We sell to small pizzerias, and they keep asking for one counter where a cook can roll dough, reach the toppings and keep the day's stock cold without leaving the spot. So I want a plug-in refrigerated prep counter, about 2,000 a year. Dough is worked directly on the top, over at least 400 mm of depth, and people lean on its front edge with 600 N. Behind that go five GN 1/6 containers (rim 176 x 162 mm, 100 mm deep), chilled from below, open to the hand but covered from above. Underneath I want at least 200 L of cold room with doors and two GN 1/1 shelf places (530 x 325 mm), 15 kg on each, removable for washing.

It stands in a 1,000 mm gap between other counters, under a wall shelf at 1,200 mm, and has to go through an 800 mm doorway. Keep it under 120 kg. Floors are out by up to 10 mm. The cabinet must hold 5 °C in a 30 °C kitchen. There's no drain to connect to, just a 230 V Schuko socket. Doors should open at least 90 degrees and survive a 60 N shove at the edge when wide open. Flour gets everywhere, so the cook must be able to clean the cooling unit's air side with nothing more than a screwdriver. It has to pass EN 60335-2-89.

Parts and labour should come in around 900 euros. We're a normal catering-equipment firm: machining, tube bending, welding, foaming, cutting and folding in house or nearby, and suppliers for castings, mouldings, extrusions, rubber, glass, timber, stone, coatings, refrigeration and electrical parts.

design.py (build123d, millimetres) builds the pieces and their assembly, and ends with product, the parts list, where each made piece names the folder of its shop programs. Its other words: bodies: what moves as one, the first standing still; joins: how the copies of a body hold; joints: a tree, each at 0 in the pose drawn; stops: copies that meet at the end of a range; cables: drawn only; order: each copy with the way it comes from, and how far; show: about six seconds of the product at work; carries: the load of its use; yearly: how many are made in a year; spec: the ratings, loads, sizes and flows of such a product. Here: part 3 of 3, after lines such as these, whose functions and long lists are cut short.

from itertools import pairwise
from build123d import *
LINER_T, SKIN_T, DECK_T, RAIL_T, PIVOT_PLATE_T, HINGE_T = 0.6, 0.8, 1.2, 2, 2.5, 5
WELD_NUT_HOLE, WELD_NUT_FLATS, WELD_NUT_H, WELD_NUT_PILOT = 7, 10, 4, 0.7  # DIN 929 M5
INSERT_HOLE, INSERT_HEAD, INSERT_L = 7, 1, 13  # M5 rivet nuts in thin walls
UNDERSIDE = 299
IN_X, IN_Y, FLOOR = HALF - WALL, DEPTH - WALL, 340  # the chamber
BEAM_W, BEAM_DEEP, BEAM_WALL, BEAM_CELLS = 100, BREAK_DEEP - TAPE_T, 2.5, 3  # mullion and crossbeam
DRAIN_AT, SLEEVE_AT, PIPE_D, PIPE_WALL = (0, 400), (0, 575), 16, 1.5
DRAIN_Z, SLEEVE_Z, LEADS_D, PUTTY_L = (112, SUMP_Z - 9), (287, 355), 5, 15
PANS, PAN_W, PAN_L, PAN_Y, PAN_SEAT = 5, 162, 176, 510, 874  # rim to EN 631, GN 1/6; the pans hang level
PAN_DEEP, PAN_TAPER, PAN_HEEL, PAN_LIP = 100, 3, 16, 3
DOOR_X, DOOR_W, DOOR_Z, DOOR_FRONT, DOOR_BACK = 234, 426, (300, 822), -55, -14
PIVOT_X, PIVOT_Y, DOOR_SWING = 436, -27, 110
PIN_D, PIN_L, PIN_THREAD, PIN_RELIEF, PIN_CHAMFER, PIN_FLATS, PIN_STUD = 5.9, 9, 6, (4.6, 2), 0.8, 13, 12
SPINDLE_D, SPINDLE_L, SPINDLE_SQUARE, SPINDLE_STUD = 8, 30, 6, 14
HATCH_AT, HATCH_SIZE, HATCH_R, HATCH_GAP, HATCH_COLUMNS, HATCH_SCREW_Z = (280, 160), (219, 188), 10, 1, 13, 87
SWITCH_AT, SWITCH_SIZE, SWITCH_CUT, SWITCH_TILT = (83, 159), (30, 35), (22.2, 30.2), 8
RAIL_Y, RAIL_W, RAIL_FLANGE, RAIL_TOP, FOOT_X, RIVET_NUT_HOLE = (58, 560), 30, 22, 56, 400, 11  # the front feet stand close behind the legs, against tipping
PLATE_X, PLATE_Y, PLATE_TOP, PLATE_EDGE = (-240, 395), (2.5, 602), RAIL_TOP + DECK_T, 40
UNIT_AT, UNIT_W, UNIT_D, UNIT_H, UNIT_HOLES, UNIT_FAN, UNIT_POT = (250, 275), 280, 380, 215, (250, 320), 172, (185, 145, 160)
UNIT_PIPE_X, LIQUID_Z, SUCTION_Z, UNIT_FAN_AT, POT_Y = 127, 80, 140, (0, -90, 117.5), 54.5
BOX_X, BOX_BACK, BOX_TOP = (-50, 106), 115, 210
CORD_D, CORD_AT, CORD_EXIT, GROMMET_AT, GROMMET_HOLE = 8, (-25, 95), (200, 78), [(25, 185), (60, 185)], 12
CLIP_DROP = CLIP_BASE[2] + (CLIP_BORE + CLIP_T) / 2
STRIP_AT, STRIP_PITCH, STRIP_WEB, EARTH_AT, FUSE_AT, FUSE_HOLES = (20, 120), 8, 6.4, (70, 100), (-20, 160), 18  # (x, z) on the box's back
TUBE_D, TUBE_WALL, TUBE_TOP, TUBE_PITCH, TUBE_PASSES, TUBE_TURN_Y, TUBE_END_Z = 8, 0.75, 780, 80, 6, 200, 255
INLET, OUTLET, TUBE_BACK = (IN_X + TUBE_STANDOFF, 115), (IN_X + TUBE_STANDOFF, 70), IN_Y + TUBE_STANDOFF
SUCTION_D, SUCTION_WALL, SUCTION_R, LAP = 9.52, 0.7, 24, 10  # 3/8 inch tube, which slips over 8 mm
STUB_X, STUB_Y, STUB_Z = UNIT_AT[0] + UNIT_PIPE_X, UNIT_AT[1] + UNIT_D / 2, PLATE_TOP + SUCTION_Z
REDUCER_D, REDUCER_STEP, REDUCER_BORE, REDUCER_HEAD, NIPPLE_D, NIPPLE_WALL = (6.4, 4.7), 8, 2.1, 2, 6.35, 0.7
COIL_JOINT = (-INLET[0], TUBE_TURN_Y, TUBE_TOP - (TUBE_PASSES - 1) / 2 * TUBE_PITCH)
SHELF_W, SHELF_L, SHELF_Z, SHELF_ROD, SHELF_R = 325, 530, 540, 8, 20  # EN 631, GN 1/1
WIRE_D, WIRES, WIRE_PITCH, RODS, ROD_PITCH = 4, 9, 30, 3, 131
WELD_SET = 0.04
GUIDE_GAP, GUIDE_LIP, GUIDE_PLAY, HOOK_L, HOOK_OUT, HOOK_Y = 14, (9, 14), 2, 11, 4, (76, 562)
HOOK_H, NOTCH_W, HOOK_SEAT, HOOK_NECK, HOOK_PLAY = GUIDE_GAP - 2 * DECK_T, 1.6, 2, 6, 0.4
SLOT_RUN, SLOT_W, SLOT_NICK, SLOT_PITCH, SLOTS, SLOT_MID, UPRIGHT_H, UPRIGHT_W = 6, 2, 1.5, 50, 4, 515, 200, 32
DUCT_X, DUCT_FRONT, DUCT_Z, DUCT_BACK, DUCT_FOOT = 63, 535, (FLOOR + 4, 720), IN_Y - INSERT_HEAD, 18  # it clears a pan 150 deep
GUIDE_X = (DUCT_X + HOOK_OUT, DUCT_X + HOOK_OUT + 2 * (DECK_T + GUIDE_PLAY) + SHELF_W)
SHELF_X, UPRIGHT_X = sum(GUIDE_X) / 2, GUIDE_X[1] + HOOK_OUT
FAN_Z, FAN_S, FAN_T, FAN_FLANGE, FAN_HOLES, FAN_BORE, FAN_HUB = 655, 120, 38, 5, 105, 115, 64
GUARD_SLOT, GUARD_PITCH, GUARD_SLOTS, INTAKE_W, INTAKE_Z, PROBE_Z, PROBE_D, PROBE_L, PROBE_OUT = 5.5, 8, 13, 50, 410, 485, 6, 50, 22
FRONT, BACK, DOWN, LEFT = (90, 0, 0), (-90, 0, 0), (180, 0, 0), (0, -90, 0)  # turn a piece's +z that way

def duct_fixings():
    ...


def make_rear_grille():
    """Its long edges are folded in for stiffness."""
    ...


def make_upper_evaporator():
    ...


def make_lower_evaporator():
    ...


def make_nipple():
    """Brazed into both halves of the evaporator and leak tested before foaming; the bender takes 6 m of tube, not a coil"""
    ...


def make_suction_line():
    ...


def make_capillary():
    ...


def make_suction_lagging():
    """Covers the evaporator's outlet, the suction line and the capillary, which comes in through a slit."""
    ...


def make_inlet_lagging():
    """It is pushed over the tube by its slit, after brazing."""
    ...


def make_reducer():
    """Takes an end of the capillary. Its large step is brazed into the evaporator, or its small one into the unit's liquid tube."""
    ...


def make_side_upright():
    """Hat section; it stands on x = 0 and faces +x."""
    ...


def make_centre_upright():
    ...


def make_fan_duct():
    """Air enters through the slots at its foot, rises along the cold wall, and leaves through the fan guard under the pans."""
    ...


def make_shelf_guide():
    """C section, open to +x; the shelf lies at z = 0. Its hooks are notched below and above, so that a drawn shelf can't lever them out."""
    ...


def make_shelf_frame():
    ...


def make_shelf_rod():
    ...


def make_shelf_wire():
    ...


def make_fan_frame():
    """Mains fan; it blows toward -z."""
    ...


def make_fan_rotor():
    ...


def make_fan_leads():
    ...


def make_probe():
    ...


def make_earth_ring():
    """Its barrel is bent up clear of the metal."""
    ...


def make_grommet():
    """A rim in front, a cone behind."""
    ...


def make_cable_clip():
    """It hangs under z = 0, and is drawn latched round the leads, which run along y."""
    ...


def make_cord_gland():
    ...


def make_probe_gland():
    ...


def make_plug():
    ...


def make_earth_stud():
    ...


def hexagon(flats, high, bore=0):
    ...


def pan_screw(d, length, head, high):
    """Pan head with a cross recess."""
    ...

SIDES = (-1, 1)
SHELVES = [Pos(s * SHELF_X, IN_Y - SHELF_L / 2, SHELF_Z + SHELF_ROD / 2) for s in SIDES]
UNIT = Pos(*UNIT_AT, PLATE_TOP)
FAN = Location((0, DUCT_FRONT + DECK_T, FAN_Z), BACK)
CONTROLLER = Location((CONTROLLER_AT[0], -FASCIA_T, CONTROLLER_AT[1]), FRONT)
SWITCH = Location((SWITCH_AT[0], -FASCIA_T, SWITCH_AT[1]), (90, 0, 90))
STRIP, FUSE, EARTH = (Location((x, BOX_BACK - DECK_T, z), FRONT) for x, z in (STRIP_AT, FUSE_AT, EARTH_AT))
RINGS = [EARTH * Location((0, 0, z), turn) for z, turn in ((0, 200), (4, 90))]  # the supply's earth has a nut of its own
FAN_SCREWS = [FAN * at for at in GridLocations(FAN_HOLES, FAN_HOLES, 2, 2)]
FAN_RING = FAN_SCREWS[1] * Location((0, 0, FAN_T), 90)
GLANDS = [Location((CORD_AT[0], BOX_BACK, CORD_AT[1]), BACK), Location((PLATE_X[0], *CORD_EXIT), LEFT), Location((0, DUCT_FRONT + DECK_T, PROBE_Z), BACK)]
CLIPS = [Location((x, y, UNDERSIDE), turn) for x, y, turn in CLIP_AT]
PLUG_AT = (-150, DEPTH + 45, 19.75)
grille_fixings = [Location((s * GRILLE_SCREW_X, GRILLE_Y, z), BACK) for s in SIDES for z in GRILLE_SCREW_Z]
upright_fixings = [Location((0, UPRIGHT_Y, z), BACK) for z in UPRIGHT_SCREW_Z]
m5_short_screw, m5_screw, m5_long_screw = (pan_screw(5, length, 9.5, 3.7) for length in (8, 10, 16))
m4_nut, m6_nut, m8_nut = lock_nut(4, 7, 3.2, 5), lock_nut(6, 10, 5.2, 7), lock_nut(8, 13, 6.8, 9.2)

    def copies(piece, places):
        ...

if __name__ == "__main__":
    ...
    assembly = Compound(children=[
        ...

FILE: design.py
        EARTH * Pos(0, 0, -DECK_T) * make_earth_stud(),  # Earth stud-1
        *copies(make_earth_ring(), [*RINGS, FAN_RING]),  # Earth ring terminal
        RINGS[0] * Pos(0, 0, 0.8) * hexagon(7, 3.2, 4),  # Earth nut-1

        RINGS[1] * Pos(0, 0, 0.8) * m4_nut,  # Earth lock nut-1
        *copies(make_cord_gland(), GLANDS[:2]),  # Cord gland
        *copies(hexagon(22, 5, 16), [at * Location((0, 0, -DECK_T), DOWN) for at in GLANDS]),  # Gland nut
        *copies(make_grommet(), [Location((x, BOX_BACK, z), BACK) for x, z in GROMMET_AT]),  # Grommet
        *copies(make_cable_clip(), CLIPS),  # Cable clip
        Location(PLUG_AT, (0, -90, 0)) * make_plug(),  # Mains plug-1
        Pos() * make_rear_grille(),  # Rear grille-1
        *copies(m5_long_screw, [at * Pos(0, 0, LINER_T) for at in grille_fixings]),  # Grille screw
        Pos() * make_upper_evaporator(),  # Upper evaporator-1
        Pos() * make_lower_evaporator(),  # Lower evaporator-1

        Pos(COIL_JOINT) * Pos(0, 0, -LAP) * make_nipple(),  # Nipple-1

        *copies(make_reducer(), [Pos(*INLET, TUBE_END_Z), UNIT * Location((-UNIT_PIPE_X, UNIT_D / 2 + REDUCER_STEP, LIQUID_Z), FRONT)]),  # Reducer
        Pos() * make_capillary(),  # Capillary-1
        Pos() * make_suction_line(),  # Suction line-1
        Pos() * make_suction_lagging(),  # Suction lagging-1
        Location((*INLET, UNDERSIDE), DOWN) * make_inlet_lagging(),  # Inlet lagging-1
        Pos() * make_fan_duct(),  # Fan duct-1
        *copies(m5_long_screw, [at * Pos(0, 0, DECK_T) for at in duct_fixings()]),  # Duct screw
        FAN * make_fan_frame(),  # Inside fan frame-1
        FAN * Pos(0, 0, 21.5) * make_fan_rotor(),  # Inside fan rotor-1
        FAN * make_fan_leads(),  # Inside fan leads-1
        *copies(pan_screw(4, 50, 8, 3.1), [at * Location((0, 0, -DECK_T), DOWN) for at in FAN_SCREWS]),  # Fan screw
        *copies(m4_nut, [at * Pos(0, 0, FAN_T + ring) for at, ring in zip(FAN_SCREWS, (0, 0.8, 0, 0))]),  # Fan nut
        GLANDS[2] * make_probe_gland(),  # Probe gland-1
        Location((0, DUCT_FRONT - PROBE_OUT, PROBE_Z), BACK) * make_probe(),  # Probe-1
        *copies(make_side_upright(), [Location((s * IN_X, y, 0), 90 + 90 * s) for s in SIDES for y in HOOK_Y]),  # Side upright
        Pos() * make_centre_upright(),  # Centre upright-1
        *copies(m5_long_screw, [at * Pos(0, 0, DECK_T) for at in upright_fixings]),  # Upright screw
        *copies(make_shelf_guide(), [Location((s * x, sum(HOOK_Y) / 2, SHELF_Z), 90 + 90 * s * way) for s in SIDES for way, x in zip(SIDES, GUIDE_X)]),  # Shelf guide
        *copies(make_shelf_frame(), SHELVES),  # Shelf frame
        *copies(make_shelf_rod(), [at * row * Location((SHELF_ROD - SHELF_W / 2, 0, 0), (0, 90, 0)) for at in SHELVES for row in GridLocations(0, ROD_PITCH, 1, RODS)]),  # Shelf rod
        *copies(make_shelf_wire(), [at * row * Location((0, (SHELF_L - WIRE_D) / 2, (SHELF_ROD + WIRE_D) / 2 - WELD_SET), FRONT) for at in SHELVES for row in GridLocations(WIRE_PITCH, 0, WIRES, 1)]),  # Shelf wire
    ])


def made(name, material, finish, **more):
    return {name: {"folder": name.lower().replace(" ", "_"), "material": material, "finish": finish, **more}}


def bought(name, what, finish=None, material=None, grams=None, **more):
    entry = {"bought": what, "finish": finish, "material": material, "grams": grams, **more}
    return {name: {key: value for key, value in entry.items() if value}}


def thread(male, d, pitch, z0, z1):
    return [{"male": male, "d": d, "pitch": pitch, "from": [0, 0, z0], "to": [0, 0, z1]}]


def each(name, *numbers):
    return [f"{name}-{k}" for k in numbers]


def all_of(name, count):
    return each(name, *range(1, count + 1))


def joined(how, hosts, guests):
    """Every guest joined to every host."""
    return [[guest, host, how] for host in hosts for guest in guests]


def put(names, way=None, travel=30, **more):
    """A step of the assembly: from a side, or along a path of several moves."""
    step = {"put": [names] if isinstance(names, str) else names, **more}
    return step | ({} if way is None else {"path": way} if isinstance(way, list) else {"from": way, "travel": travel})


def one_by_one(names, *how):
    return [put(name, *how) for name in names]


def cable(d, colour, *points):
    """A cable through (point, direction) pairs on the cabinet."""
    return {"d": d, "finish": f"{colour} rubber", "through": [["cabinet", at, way] for at, way in points]}


STAINLESS, GALVANISED = ("stainless steel 304", "brushed stainless steel"), ("galvanised steel DX51D", "zinc steel")
CONDENSING_UNIT = "hermetic condensing unit with guarded fan, drier, overload protector, charging and hot gas stubs, R600a, 230 V 90 W, cooling 180 W at -10 C"
DOOR_CLOSER = "spring cartridge hinge for refrigerator doors, 14 x 90, closes with 0.6 N m, stays open past 90 degrees"
INSIDE_FAN = "axial fan 120 x 38, 230 V 20 W, 160 m3/h"
THERMOSTAT = "refrigeration controller 80 x 35, cut-out 71 x 29, 230 V 3 W, sealed relay 8 A, NTC input"
MAINS_SWITCH = "splash-proof lit rocker switch 35 x 30, cut-out 30.2 x 22.2, 2-pole, 16 A, 230 V"
TERMINALS = "terminal strip, 3 poles, 2.5 mm2, 450 V, 24 A"
PIECES = [
    *[made(name, *STAINLESS) for name in (
        "Left side skin", "Right side skin", "Base rail", "Liner wall", "Liner floor", "Deck", "Pivot plate", "Pan frame", "Hood", "Hood back", "Door skin", "Door cap",
        "Door liner", "Hinge bracket", "Stop dog", "Front panel", "Hatch", "Hatch catch", "Hatch ledge", "Fan duct", "Side upright", "Centre upright", "Shelf guide")],
    *[made(name, *GALVANISED) for name in ("Back skin", "Machine plate", "Baffle", "Control box", "Tray holder", "Rear grille")],
    *[made(name, "stainless steel 430", "brushed stainless steel") for name in ("Upright strike", "Cross strike")],
    made("Upper pin", "stainless steel 303", "stainless steel", threads=thread(True, PIN_THREAD, 1, -PIN_RELIEF[1], -PIN_STUD)),
    *[made(name, "PVC", "black plastic") for name in ("Cross thermal break", "Side thermal break", "Mullion", "Crossbeam", "Cross retainer", "Side retainer")],
    *[made(name, "PVC", "white plastic") for name in ("Drain pipe", "Cable sleeve")],
    *[made(name, "rubber EPDM", "black rubber") for name in ("Cross gasket", "Side gasket")],
    made("Roof liner", "ABS", "white plastic"),
    *[made(name, "foam", "#e8d9a0 plastic") for name in ("Body foam", "Roof foam", "Door foam", "Mullion foam")],
    made("Baffle seal", "foam", "black rubber"),  # soft, with closed cells
    *[made(name, "copper", "copper") for name in ("Upper evaporator", "Lower evaporator", "Nipple", "Capillary", "Suction line", "Hot gas loop")],
    *[made(name, "mild steel S235", "white paint") for name in ("Shelf frame", "Shelf rod", "Shelf wire")],
    *[made(name, "aluminium 6063-T6", "aluminium") for name in ("Door bar", "Closer bar", "Leg post")],
    made("Reducer", "brass C360", "brass"),
    made("Fascia", "PC", "#5c5c5e plastic"),
    made("Water tray", "PP", "black plastic"),
    bought("Worktop", "polished granite slab 900 x 490 x 25 with rear step, cut to size", "light grey granite", "granite", 29500),  # made to order by a stone yard
    bought("Pan", "gastronorm pan GN 1/6 x 100, EN 631", "polished stainless steel", "stainless steel 304", 330),
    bought("Condenser", CONDENSING_UNIT, "zinc steel", "zinc steel", 3450),
    bought("Condenser fan", CONDENSING_UNIT, "aluminium", "aluminium", 103),
    bought("Compressor", CONDENSING_UNIT, "black steel", "mild steel S235", 6400),
    bought("Unit pipes", CONDENSING_UNIT, "copper", "copper", 350),
    bought("Inside fan frame", INSIDE_FAN, "black paint", "die-cast aluminium", 341),
    bought("Inside fan rotor", INSIDE_FAN, "dark grey plastic", "steel hub with pa6 blades", 209),
    bought("Inside fan leads", INSIDE_FAN, "black plastic", "copper wire in pvc", 0.3),
    bought("Controller", THERMOSTAT, "black plastic", "ABS V0", 110),
    bought("Controller display", THERMOSTAT, "blue, lit", "acrylic", 0.02),
    bought("Controller terminals", THERMOSTAT, "brass", "brass", 8),
    bought("Switch housing", MAINS_SWITCH, "black plastic", "pa66", 12),
    bought("Switch rocker", MAINS_SWITCH, "green, lit", "pc", 4),
    bought("Probe", "NTC temperature probe 10 k, moulded, double insulated, 6 x 50", "black plastic", "TPE", 1.8),
    bought("Terminal strip", TERMINALS, "white plastic", "pa6", 2.6),
    bought("Terminal tubes", TERMINALS, "brass", "brass", 2.9),
    bought("Fuse holder", "covered chassis fuse holder 5 x 20, 250 V, with fuse T 4 A", "black plastic", "pa66", 7),
    bought("Earth ring terminal", "ring terminal M4 for 1.5 mm2 wire", "tin", "copper, tinned", 0.8),
    bought("Mains plug", "moulded mains plug CEE 7/7 (Schuko), 3-pole with earth, 250 V 16 A, on a cord of 3 x 1.5 mm2", "black plastic", "pvc", 45),  # its 3 m cord is drawn short
    *[bought(f"{name} gland", "nylon cable gland M16 x 1.5, grips 4.5 to 10", "grey plastic", "pa6", 8, threads=thread(True, 16, 1.5, 0, -8)) for name in ("Cord", "Probe")],
    bought("Gland nut", "nylon lock nut M16 x 1.5", "grey plastic", "pa6", 1.2, threads=thread(False, 16, 1.5, 0, 5)),
    bought("Grommet", "push-in rubber grommet for a 12 mm hole, bore 8, 1.2 mm panel", "black rubber", "rubber", 0.7, flexible=True),
    bought("Cable clip", "self-adhesive latching cable clip for a bundle of 9, base 25 x 19", "white plastic", "pa66", 1.2),
    bought("Cable putty", "non-setting sealing putty for refrigerators", "grey rubber", "butyl rubber", 2.7),
    *[bought(f"{name} tape", "double-sided acrylic foam tape 15 x 0.5, cut to length", "black rubber", "acrylic foam", grams) for name, grams in (("Upright", 2.8), ("Cross", 5.3), ("Beam", 5))],
    bought("Hood sealant", "polyurethane adhesive sealant, food grade", "grey rubber", "polyurethane", 90),
    *[bought(f"{name} lagging", "closed-cell pipe lagging 12 x 9, slit, self-sealing", "black rubber", "foam", grams) for name, grams in (("Suction", 40), ("Inlet", 3))],
    bought("Drain fitting", "flanged drain fitting for 16 mm pipe, flange 32", "white plastic", "pvc", 6.5),
    bought("Door closer", DOOR_CLOSER, "zinc steel", "zinc steel", 105),
    bought("Closer spindle", DOOR_CLOSER, "zinc steel", "zinc steel", 24, threads=thread(True, PIN_THREAD, 1, 0.5 - HINGE_T, -SPINDLE_STUD)),
    bought("Cross magnet", "flexible magnet strip 9 x 3, 403 long", "black rubber", "ferrite rubber", 40),
    bought("Side magnet", "flexible magnet strip 9 x 3, 499 long", "black rubber", "ferrite rubber", 48),
    bought("Pivot bush", "flanged plain bush 6 x 8 x 10, flange 12, plastic", "dark grey plastic", "filled pa6 with solid lubricant", 0.4),
    bought("Blanking plug", "hole plug 9.5 mm, flat head 13", "grey plastic", "pa66", 0.48),
    bought("Pour plug", "hole plug 16 mm, flat head 20", "grey plastic", "pa66", 1),
    bought("Screw cap", "snap-on screw cover cap 17", "grey plastic", "LDPE", 0.5),
    bought("Cap washer", "M5 washer with a rim for a snap-on cover", "grey plastic", "pa6", 0.2),
    bought("Rivet nut", "blind rivet nut M8, flat head, sheet 0.5-3, steel", "zinc steel", "zinc steel", 6.7, threads=thread(False, 8, 1.25, -8.5, -16.5)),
    bought("Threaded insert", "blind rivet nut M5, flat head, sheet 0.5-3, stainless A2", "stainless steel", "stainless steel 304", 2, threads=thread(False, 5, 0.8, -7.5, -INSERT_L)),
    bought("Foot", "adjustable foot M8 x 40, base 30, rated 150 kg", "black plastic", "zinc steel", 21, threads=thread(True, 8, 1.25, 13, 53)),
    bought("Fan screw", "long pan head screw for 38 mm fans, M4 x 50, cross recess, stainless A2", "stainless steel", "stainless steel 304", 5, threads=thread(True, 4, 0.7, 0, -50)),
    bought("Earth stud", "STUD M4x12"),
    bought("Earth rivet", "blind rivet 3.2 x 6, dome, stainless A2, grip 0.5 to 3", "stainless steel", "stainless steel 304", 0.6, set=True),
    bought("Weld nut", "hexagon weld nut DIN 929 M5, stainless A2", "stainless steel", "stainless steel 304", 1.8, threads=thread(False, 5, 0.8, -WELD_NUT_PILOT, WELD_NUT_H - WELD_NUT_PILOT)),
    bought("Stop screw", "ISO4762 M5x6", "stainless steel"),
    bought("Unit bolt", "ISO4017 M8x16", "stainless steel"),
    *[bought(f"{name} screw", f"ISO7045 {size}", "stainless steel") for size, names in (  # hinge, closer, stop, plate and holder screws are set with thread locker
        ("M2.5x12", ["Holder"]), ("M5x8", ["Hatch", "Plate"]), ("M5x10", ["Panel"]), ("M5x16", ["Hinge", "Closer", "Hood", "Grille", "Upright", "Duct"])) for name in names],
    *[bought(f"{name} nut", f"ISO4032 M{d}", "stainless steel") for name, d in (("Holder", 2.5), ("Earth", 4), ("Foot lock", 8))],
    *[bought(f"{name} nut", f"ISO10511 M{d}", "stainless steel") for name, d in (("Earth lock", 4), ("Fan", 4), ("Lower pin", 6), ("Upper pin", 6), ("Unit", 8))],
]

X, Y, Z, NX, NY, NZ = (1, 0, 0), (0, 1, 0), (0, 0, 1), (-1, 0, 0), (0, -1, 0), (0, 0, -1)
COILS, INSERTS, WELD_NUTS = ["Lower evaporator-1", "Upper evaporator-1"], all_of("Threaded insert", 14), all_of("Weld nut", 5)
SKINS, BREAKS = ["Left side skin-1", "Right side skin-1"], all_of("Cross thermal break", 2) + all_of("Side thermal break", 2)
TAPES, STRIKES = (all_of(f"Cross {name}", 2) + all_of(f"Upright {name}", 5) for name in ("tape", "strike"))
LAGGINGS = ["Suction lagging-1", "Inlet lagging-1"]
bodies, joins, joints, door_steps, shelf_steps = {"cabinet": []}, [], [], [], []

for k, s, side in ((1, -1, "left"), (2, 1, "right")):
    pair, door, shelf = (2 * k - 1, 2 * k), f"{side} door", f"{side} shelf"
    skin, cap, liner, foam, bar, closer_bar, bush, top_plug, pour_plug, closer, dog = door_pieces = [f"{name}-{k}" for name in (
        "Door skin", "Door cap", "Door liner", "Door foam", "Door bar", "Closer bar", "Pivot bush", "Blanking plug", "Pour plug", "Door closer", "Stop dog")]
    frame, guides, uprights, closer_screws = f"Shelf frame-{k}", *(each(name, *pair) for name in ("Shelf guide", "Side upright", "Closer screw"))
    cross, upright = each("Cross gasket", *pair), each("Side gasket", *pair)
    magnets, retainers = (each(f"Cross {name}", *pair) + each(f"Side {name}", *pair) for name in ("magnet", "retainer"))
    rods, wires = (all_of(name, 2 * count)[(k - 1) * count:k * count] for name, count in (("Shelf rod", RODS), ("Shelf wire", WIRES)))
    bodies |= {door: [*door_pieces, *closer_screws, *retainers, *cross, *upright, *magnets], shelf: [frame, *rods, *wires]}
    joins += [
        [cap, skin, "weld"], *joined("glue", [skin], [bar, closer_bar]), [bar, cap, "glue"],  # the bars are bonded in after welding
        *joined("glue", retainers[:2], retainers[2:]), *joined("glue", [liner], retainers), *joined("glue", [skin, cap, liner, *retainers], [foam]),
        [bush, bar, "press"],  # sold oversize for an H7 bore, and drawn as fitted
        [top_plug, cap, "snap"], [pour_plug, skin, "snap"],
        *[[*two, "snap"] for two in zip(cross + upright, retainers)], *joined("glue", cross, upright),  # the frame pulls out by hand
        *joined("weld", [frame], rods), *joined("weld", [frame, *rods], wires),  # resistance welds; the frame's own ends are butt welded too
        *joined("weld", [SKINS[k - 1]], all_of("Base rail", 2)), [f"Pivot plate-{k}", "Deck-1", "weld"],  # spot welds
        *joined("glue", [SKINS[k - 1], "Back skin-1"], [f"Leg post-{k}"]), [SKINS[k - 1], "Back skin-1", "glue"],  # structural acrylic
        *joined("rests", ["Centre upright-1", "Fan duct-1"], guides[:1]), *joined("rests", uprights, guides[1:]),  # hooked in the keyhole slots
        [f"Screw cap-{k}", f"Cap washer-{k}", "snap"]]
    joints += [
        {"name": door, "type": "hinge", "on": "cabinet", "moves": door, "at": [s * PIVOT_X, PIVOT_Y, DOOR_Z[0]], "axis": [0, 0, s], "range": [0, DOOR_SWING],
         "holds_by": [upright[2 - k], f"Upright strike-{2 * k}"]},  # the closer swings it to, and all four magnets hold it shut, through their gaskets
        {"name": shelf, "type": "slide", "on": "cabinet", "moves": shelf, "at": [s * SHELF_X, IN_Y, SHELF_Z], "axis": NY, "range": [0, SHELF_L + 10], "comes_out": True, "after": {door: 100}}]
    door_steps += [
        {"group": f"{side} gasket", "steps": [
            put(cross), put(magnets[:2], X, 450),
            *[step for j in (0, 1) for step in ({"group": f"{side} upright {j}", "steps": [put(upright[j]), put(magnets[2 + j], Z, 550)]}, put(f"@{side} upright {j}", Y))]]},
        {"group": f"{side} back", "steps": [put(liner), put(retainers[:2], Y), *one_by_one(retainers[2:], Y)]},
        {"group": door, "steps": [
            put(skin), put(cap, Z), put([bar, closer_bar], Y), put(bush, Z), put([closer, f"Closer spindle-{k}"], NZ, 100), put(dog, NZ), put(closer_screws, NZ),
            put(f"@{side} back", Y), put(foam, in_place="poured"), put(top_plug, Z), put(pour_plug, NZ), put(f"@{side} gasket", Y)]},
        put(f"@{door}", [[0, 0, -12], [0, -100, 0]]),
        {"group": f"{side} hinge", "steps": [put(f"Hinge bracket-{k}"), put(f"Stop screw-{k}", Z)]},
        put(f"@{side} hinge", [[0, 0, -22], [0, -60, 0]]), put(each("Hinge screw", 3 * k - 2, 3 * k - 1, 3 * k), NY), put(f"Lower pin nut-{k}", NZ)]
    shelf_steps += [
        *[put(guide, [[0, 0, SLOT_NICK + HOOK_PLAY / 2], [0, -SLOT_RUN, 0], [-way * s * 40, 0, 0], [0, -700, 0]]) for way, guide in zip(SIDES, guides)],
        {"group": shelf, "steps": [put(frame), put(rods, Z), put(wires, Z)]}, put(f"@{shelf}", NY, 650)]

bodies |= {"rocker": ["Switch rocker-1"], "inside fan": ["Inside fan rotor-1"], "condenser fan": ["Condenser fan-1"]}
joints += [
    {"name": "switch", "type": "hinge", "on": "cabinet", "moves": "rocker", "at": (SWITCH * Pos(0, 0, 1)).position, "axis": X, "range": [0, 2 * SWITCH_TILT], "holds_by": ["Switch rocker-1", "Switch housing-1"]},
    {"name": "inside fan", "type": "hinge", "on": "cabinet", "moves": "inside fan", "at": FAN.position, "axis": Y},
    {"name": "condenser fan", "type": "hinge", "on": "cabinet", "moves": "condenser fan", "at": (UNIT * Pos(UNIT_FAN_AT)).position, "axis": NY}]  # it draws air in through the hatch
joins += [
    *joined("weld", ["Liner wall-1"], ["Liner floor-1", *all_of("Side upright", 4)]),  # TIG seam, spot welds
    ["Pan frame-1", "Deck-1", "weld"], ["Hood back-1", "Hood-1", "weld"],  # TIG stitches, spot welds; the hood's own mitres are welded too
    *joined("weld", ["Machine plate-1"], ["Baffle-1", "Control box-1", "Tray holder-1"]), ["Hatch ledge-1", "Front panel-1", "weld"], ["Hatch catch-1", "Hatch-1", "weld"],  # spot welds
    *joined("glue", ["Body foam-1"], [*SKINS, "Back skin-1", "Liner wall-1", "Liner floor-1", "Drain pipe-1", "Cable sleeve-1"]),  # the foam bonds them
    *joined("glue", ["Roof foam-1"], ["Deck-1", "Pan frame-1", "Roof liner-1"]),
    *joined("glue", ["Mullion-1"], all_of("Mullion foam", BEAM_CELLS)),  # pushed in on a bead of polyurethane adhesive
    *joined("glue", ["Liner wall-1"], COILS),  # under 0.1 mm aluminium foil, which covers the walls and spreads the cold
    *joined("glue", ["Liner floor-1"], ["Drain fitting-1", "Cable sleeve-1"]), ["Roof liner-1", "Liner wall-1", "glue"], ["Roof foam-1", "Crossbeam-1", "glue"],  # bedded on sealant
    *joined("glue", ["Liner wall-1"], BREAKS[2:]), [BREAKS[0], "Liner floor-1", "glue"],  # sealant
    *joined("glue", BREAKS[:2], [*BREAKS[2:], "Mullion-1"]), ["Crossbeam-1", BREAKS[1], "glue"], ["Drain pipe-1", "Drain fitting-1", "glue"],  # solvent cement
    *[[strip, piece, "glue"] for strip, *two in zip(TAPES, STRIKES, [*BREAKS[:3], *3 * ["Mullion-1"], BREAKS[3]]) for piece in two],  # self-adhesive
    *joined("glue", ["Crossbeam-1", "Deck-1"], all_of("Beam tape", 2)),  # self-adhesive
    *joined("glue", ["Deck-1"], [*SKINS, "Worktop-1"]),  # bedded on polyurethane adhesive
    *joined("glue", ["Hood sealant-1"], ["Pan frame-1", "Hood-1", "Hood back-1", "Worktop-1"]),
    ["Fascia-1", "Front panel-1", "glue"], ["Baffle seal-1", "Baffle-1", "glue"], *joined("glue", ["Back skin-1"], all_of("Cable clip", len(CLIPS))),  # self-adhesive
    *joined("glue", ["Back skin-1"], LAGGINGS),  # their ends are sealed against damp
    *[[*two, "solder"] for two in pairwise(["Unit pipes-1", "Reducer-2", "Capillary-1", "Reducer-1", COILS[0], "Nipple-1", COILS[1], "Suction line-1", "Unit pipes-1", "Hot gas loop-1"])],  # torch brazed with silver
    ["Capillary-1", "Suction line-1", "solder"],  # side by side, to exchange heat
    *[[f"Rivet nut-{k}", f"Base rail-{(k + 1) // 2}", "crimp"] for k in range(1, 5)],  # rivet nuts are drawn as sold, before their necks fold
    *[[insert, wall, "crimp"] for insert, wall in zip(INSERTS, 4 * ["Pan frame-1"] + 2 * SKINS[:1] + 2 * SKINS[1:] + 2 * ["Mullion-1"] + 4 * ["Liner wall-1"])],
    *[[*two, "weld"] for two in zip(WELD_NUTS, each("Base rail", 1, 1, 2, 2) + ["Hatch ledge-1"])],  # projection welds
    *joined("stake", ["Back skin-1"], all_of("Earth rivet", 2)),  # through bare laps, before foaming
    ["Earth stud-1", "Control box-1", "press"],  # clinched: the sheet flows into a groove
    ["Cable putty-1", "Cable sleeve-1", "glue"], ["Probe-1", "Probe gland-1", "press"],  # the gland's nut squeezes its seal onto the probe
    *joined("snap", ["Front panel-1"], ["Controller-1", "Switch housing-1"]), *joined("snap", ["Control box-1"], all_of("Grommet", 2)),
    *joined("rests", ["Pan frame-1"], all_of("Pan", PANS)), ["Water tray-1", "Tray holder-1", "rests"]]

order = [
    put(SKINS[0]), put("Back skin-1", X), put(all_of("Base rail", 2), X, 50), put(SKINS[1], X, 60), put(all_of("Earth rivet", 2), Y),
    put(all_of("Rivet nut", 4), NZ), put(WELD_NUTS[:4], NZ), put(INSERTS[4:8], Y), *[put(f"Leg post-{k}", [[-60 * s, 0, 0], [0, -60, 0]]) for k, s in zip((1, 2), SIDES)],
    {"group": "evaporator", "steps": [put(COILS[0]), put("Reducer-1", NZ), put("Nipple-1", Z), put(COILS[1], [[0, 0, 15], [0, -30, 0], [0, 0, 550]])]},
    {"group": "liner", "steps": [
        put("Liner wall-1"), put("Liner floor-1", NZ), put("Drain fitting-1", Z), put(all_of("Side upright", 4), Z, 450), put(INSERTS[10:], NY), put("@evaporator", Y, 650),
        *one_by_one(BREAKS, NY, 50)]},
    put("@liner", Z, 650),
    {"group": "exchanger", "steps": [put("Suction line-1"), put("Capillary-1", [[0, 0, 10], [0, 15, 0], [0, 0, 150]]), put("Reducer-2", NY)]},
    put("@exchanger", [[0, 0, -25], [-40, 0, 0], [0, 700, 0]]), put("Drain pipe-1", NZ, 330), put("Cable sleeve-1", Z, 250), put("Body foam-1", in_place="poured"),
    put(LAGGINGS[1], [[-60, 0, 0], [0, -200, 0]]), put(all_of("Cable clip", len(CLIPS)), NZ),

    {"group": "machine", "steps": [
        put("Machine plate-1"), put(["Baffle-1", "Control box-1", "Tray holder-1"], Z), put("Earth stud-1", Y), put("Baffle seal-1", Y),
        put(["Terminal strip-1", "Terminal tubes-1", "Fuse holder-1"], NY, 120), put(all_of("Holder screw", 4), NY), put(all_of("Holder nut", 4), Y),
        put(["Cord gland-1", *all_of("Grommet", 2)], Y), put("Gland nut-1", NY, 15), put("Cord gland-2", NX), put("Gland nut-2", X, 15),
        put(["Condenser-1", "Condenser fan-1", "Compressor-1", "Unit pipes-1"], [[0, 10, 0], [0, 0, 250]]), put(all_of("Unit bolt", 4), NZ), put(all_of("Unit nut", 4), Z, 15),
        put("Water tray-1", Z, 50), put("Hot gas loop-1", [[-12, 0, 0], [0, 0, 250]])]},

    put("@machine", [[0, -12, 0], [0, 0, 9], [0, -700, 0]]), *[put(each("Plate screw", k, k + 1), [[0, 0, 15], [0, 100 * s, 0]]) for k, s in zip((1, 3), SIDES)],
    put(all_of("Foot lock nut", 4), NZ, 15), put(all_of("Foot", 4), NZ, 55), put(LAGGINGS[0], in_place="opened"),  # along its slit
    {"group": "duct", "steps": [
        put("Fan duct-1"), put(["Inside fan frame-1", "Inside fan rotor-1", "Inside fan leads-1"], Y, 80),
        put(all_of("Fan screw", 4), NY, 60), put("Earth ring terminal-3", Y), put(all_of("Fan nut", 4), Y), put("Probe gland-1", Y, 80), put("Gland nut-3", NY), put("Probe-1", Y, 100)]},
    put("Cable putty-1", Z), put("@duct", NY, 650), put(all_of("Duct screw", 4), NY), put("Rear grille-1", Y), put(all_of("Grille screw", 4), Y),
    put("Mains plug-1", Y),  # it comes moulded on its cord, whose free end is fed through both glands and wired from the front
    *one_by_one(["Earth ring terminal-1", "Earth nut-1", "Earth ring terminal-2", "Earth lock nut-1"], NY),
    {"group": "mullion", "steps": [put("Mullion-1"), put(all_of("Mullion foam", BEAM_CELLS), Z, 470), put(INSERTS[8:10], Y), put("Centre upright-1", Y), put(all_of("Upright screw", 2), Y)]},
    put("@mullion", [[0, 50, 0], [0, 0, 550]]), put("Crossbeam-1", Z, 50), put(all_of("Beam tape", 2), Z),
    *one_by_one([TAPES[:2], TAPES[2:], STRIKES[:2], STRIKES[2:]], NY),
    {"group": "deck", "steps": [
        put("Deck-1"), put(["Pan frame-1", *all_of("Pivot plate", 2)], Z), put(INSERTS[:4], Y), put(all_of("Upper pin", 2), NZ), put(all_of("Upper pin nut", 2), Z),
        put("Roof liner-1", NZ, 90), put("Roof foam-1", in_place="poured")]},
    put("@deck", Z, 60), *shelf_steps,
    {"group": "panel", "steps": [
        put("Front panel-1"), put("Hatch ledge-1", Y), put(WELD_NUTS[4], Y), put("Fascia-1", NY),
        put(["Controller-1", "Controller display-1", "Controller terminals-1"], NY, 70), put(["Switch housing-1", "Switch rocker-1"], NY, 40)]},
    put("@panel", NY, 150), put(all_of("Cap washer", 2), NY), put(all_of("Panel screw", 4), NY), put(all_of("Screw cap", 2), NY), *door_steps,
    {"group": "hatch", "steps": [put("Hatch-1"), put("Hatch catch-1", Y)]},
    put("@hatch", [[0, -2, 9], [0, -60, 0]], turn={"at": [HATCH_AT[0], 1, HATCH_AT[1] - HATCH_SIZE[1] / 2], "axis": X, "angle": 10}), put("Hatch screw-1", NY),
    {"group": "hood", "steps": [put("Hood-1"), put("Hood back-1", Y)]}, put("@hood", Z, 80), put(all_of("Hood screw", 4), Y),
    put("Worktop-1", Z, 50), put("Hood sealant-1", in_place="poured"), put(all_of("Pan", PANS), [[0, 0, PAN_DEEP + 5], [0, -250, 0]])]


def pole(k, way):
    """The lower (-1) or upper (1) mouth of a pole of the terminal strip."""
    return (STRIP * Pos(k * STRIP_PITCH, way * 6, 3.4)).position


def fuse(way):
    """The fuse holder's lower (-1) or upper (1) tab."""
    return (FUSE * Pos(0, way * 21, 6)).position


def tab(row, side):
    """Switch: row 0 is the supply's, row 1 the load's; side -1 is live."""
    return (SWITCH * Pos(10 * row, 5.5 * side, -26)).position


def terminal(k):
    """Controller: 1 relay out, 2 relay common, 3 live, 4 and 5 neutral, 6 and 7 probe."""
    return (CONTROLLER * Pos((k - 4) * STRIP_PITCH, 0, -61)).position


def barrel(ring):
    return (ring * Pos(18, 0, 2.5)).position


def through(k, x, z):
    """A way through one of the control box's grommets."""
    return (GROMMET_AT[k][0] + x, BOX_BACK, GROMMET_AT[k][1] + z), Y


def clipped(clips, x, z):
    """A way through cable clips, which keep the leads off the hot gas loop and the compressor."""
    return [((at * Pos(x, 0, z - CLIP_DROP)).position, Plane(at).y_dir) for at in clips]


def to_chamber(x, y):
    """A way from the control box, along the bay's roof and up through the sleeve."""
    return through(1, x, y), *clipped(CLIPS[:2], x, y + 1.5), *[((SLEEVE_AT[0] + x, SLEEVE_AT[1] + y, z), Z) for z in (SLEEVE_Z[0] - 10, SLEEVE_Z[1] + 10)]


# Live runs from the cord by the strip, the fuse and the switch to the controller, whose relay feeds the unit; the inside fan runs all the time.
# Earth runs to the stud, and on to the unit and to the inside fan, whose screws earth the duct and the liner. Screws, welds and rivets earth the skins and the front panel.
CORD_END = (CORD_AT[0], BOX_BACK - 15, CORD_AT[1])
cables = [
    cable(CORD_D, "black", ((PLUG_AT[0] - 62, *PLUG_AT[1:]), NX), ((-330, RAIL_Y[1], 12), NY), ((-330, 300, 50), NY), ((PLATE_X[0] - 30, *CORD_EXIT), X),
          ((PLATE_X[0] + 20, *CORD_EXIT), X), ((CORD_AT[0], BOX_BACK + 30, CORD_AT[1]), NY), (CORD_END, NY)),
    cable(2.5, "green yellow", (CORD_END, NY), ((15, 85, 85), X), (barrel(RINGS[0]), (3, 0, 1))),
    cable(2.5, "brown", (pole(-1, 1), Z), (fuse(-1), Z)),
    cable(2, "brown", (terminal(3), Y), (terminal(2), NY)),
    *[wire for s, colour, k, feed in ((-1, "brown", 3, (fuse(1), Z)), (1, "blue", 4, (pole(1, 1), Z))) for wire in (
        cable(2.5, colour, (CORD_END, NY), (pole(s, -1), Z)),
        cable(2.5, colour, feed, ((SWITCH_AT[0] - 15, 90, SWITCH_AT[1] - 30 * s), X), (tab(0, s), NY)),  # with slack, so that the panel comes off
        cable(2.5, colour, (tab(1, s), Y), ((60, 80 + 3 * s, 175), NX), (terminal(k), NY)),
        cable(1.7, colour, (terminal(k), Y), *to_chamber(1.5 * s, 1), ((2 * s, IN_Y - 15, PROBE_Z + 20), Z), ((FAN * Pos(2 * s, FAN_S / 2 + 12, 2.5)).position, Z)))],
    cable(1.7, "green yellow", (barrel(RINGS[1]), Z), ((70, 95, 160), Z), *to_chamber(0, 2), (barrel(FAN_RING), Z)),
    *[cable(1.7, "black", (terminal(k), Y), *to_chamber(s, -1), ((s, DUCT_FRONT - PROBE_OUT + PROBE_L, PROBE_Z), NY)) for s, k in ((-1, 6), (1, 7))],
    *[cable(2.5, colour, *start, through(0, 2 * j, 1.5 - 3 * abs(j)), *clipped(CLIPS, -2.5 * j, abs(j) - 2.5),
            ((UNIT * Pos(10 * j, POT_Y + UNIT_POT[1] / 2 + 26, 135)).position, NY))
      for j, colour, *start in ((-1, "brown", (terminal(1), Y)), (0, "blue", (terminal(5), Y)), (1, "green yellow", (barrel(RINGS[1]), Z), ((45, 95, 160), Z)))]]

product = {
    "name": "Refrigerated pizza prep counter",
    "yearly": 2000,
    "pieces": {name: entry for piece in PIECES for name, entry in piece.items()},
    "bodies": bodies, "joins": joins, "joints": joints, "order": order, "cables": cables,
    "stops": [{"joint": f"{side} door", "at": DOOR_SWING, "between": [f"Stop dog-{k}", f"Stop screw-{k}"]} for k, side in ((1, "left"), (2, "right"))],
    "carries": [{"on": ["Worktop-1"], "newtons": 750}, *[{"on": bodies[f"{side} shelf"], "newtons": 190} for side in ("left", "right")]],
    "show": [
        {"light": True, "seconds": 0.5},
        {"move": {"left door": 100, "right door": 100, "inside fan": 720, "condenser fan": 720}, "seconds": 1.5},
        {"move": {"left shelf": 200, "right shelf": 250, "inside fan": 1440, "condenser fan": 1440}, "seconds": 1.3},
        {"move": {"left shelf": 0, "right shelf": 0, "inside fan": 2160, "condenser fan": 2160}, "seconds": 1.2},
        {"move": {"left door": 0, "right door": 0, "inside fan": 2880, "condenser fan": 2880}, "seconds": 1.5}],
    "spec": {
        "size": [900, 700, 1100],  # without the plug, which lies behind
        "grams": 104000, "volts": 230, "watts": 155,
        "loads": [*[{"in": coil, "bar": 25} for coil in COILS], {"joint": "left door", "newtons": 70}, {"joint": "right door", "newtons": 70}],
        "flows": [{"of": "refrigerant R600a", "bar": 25, "in": [UNIT_AT[0] - UNIT_PIPE_X, STUB_Y - LAP - 5, PLATE_TOP + LIQUID_Z], "out": [STUB_X, STUB_Y + LAP, STUB_Z], "bore": 0.8},
                  {"of": "water", "bar": 0, "in": [*DRAIN_AT, DRAIN_Z[1] - 15], "out": [*DRAIN_AT, DRAIN_Z[0] + 15], "bore": 12}]},
}
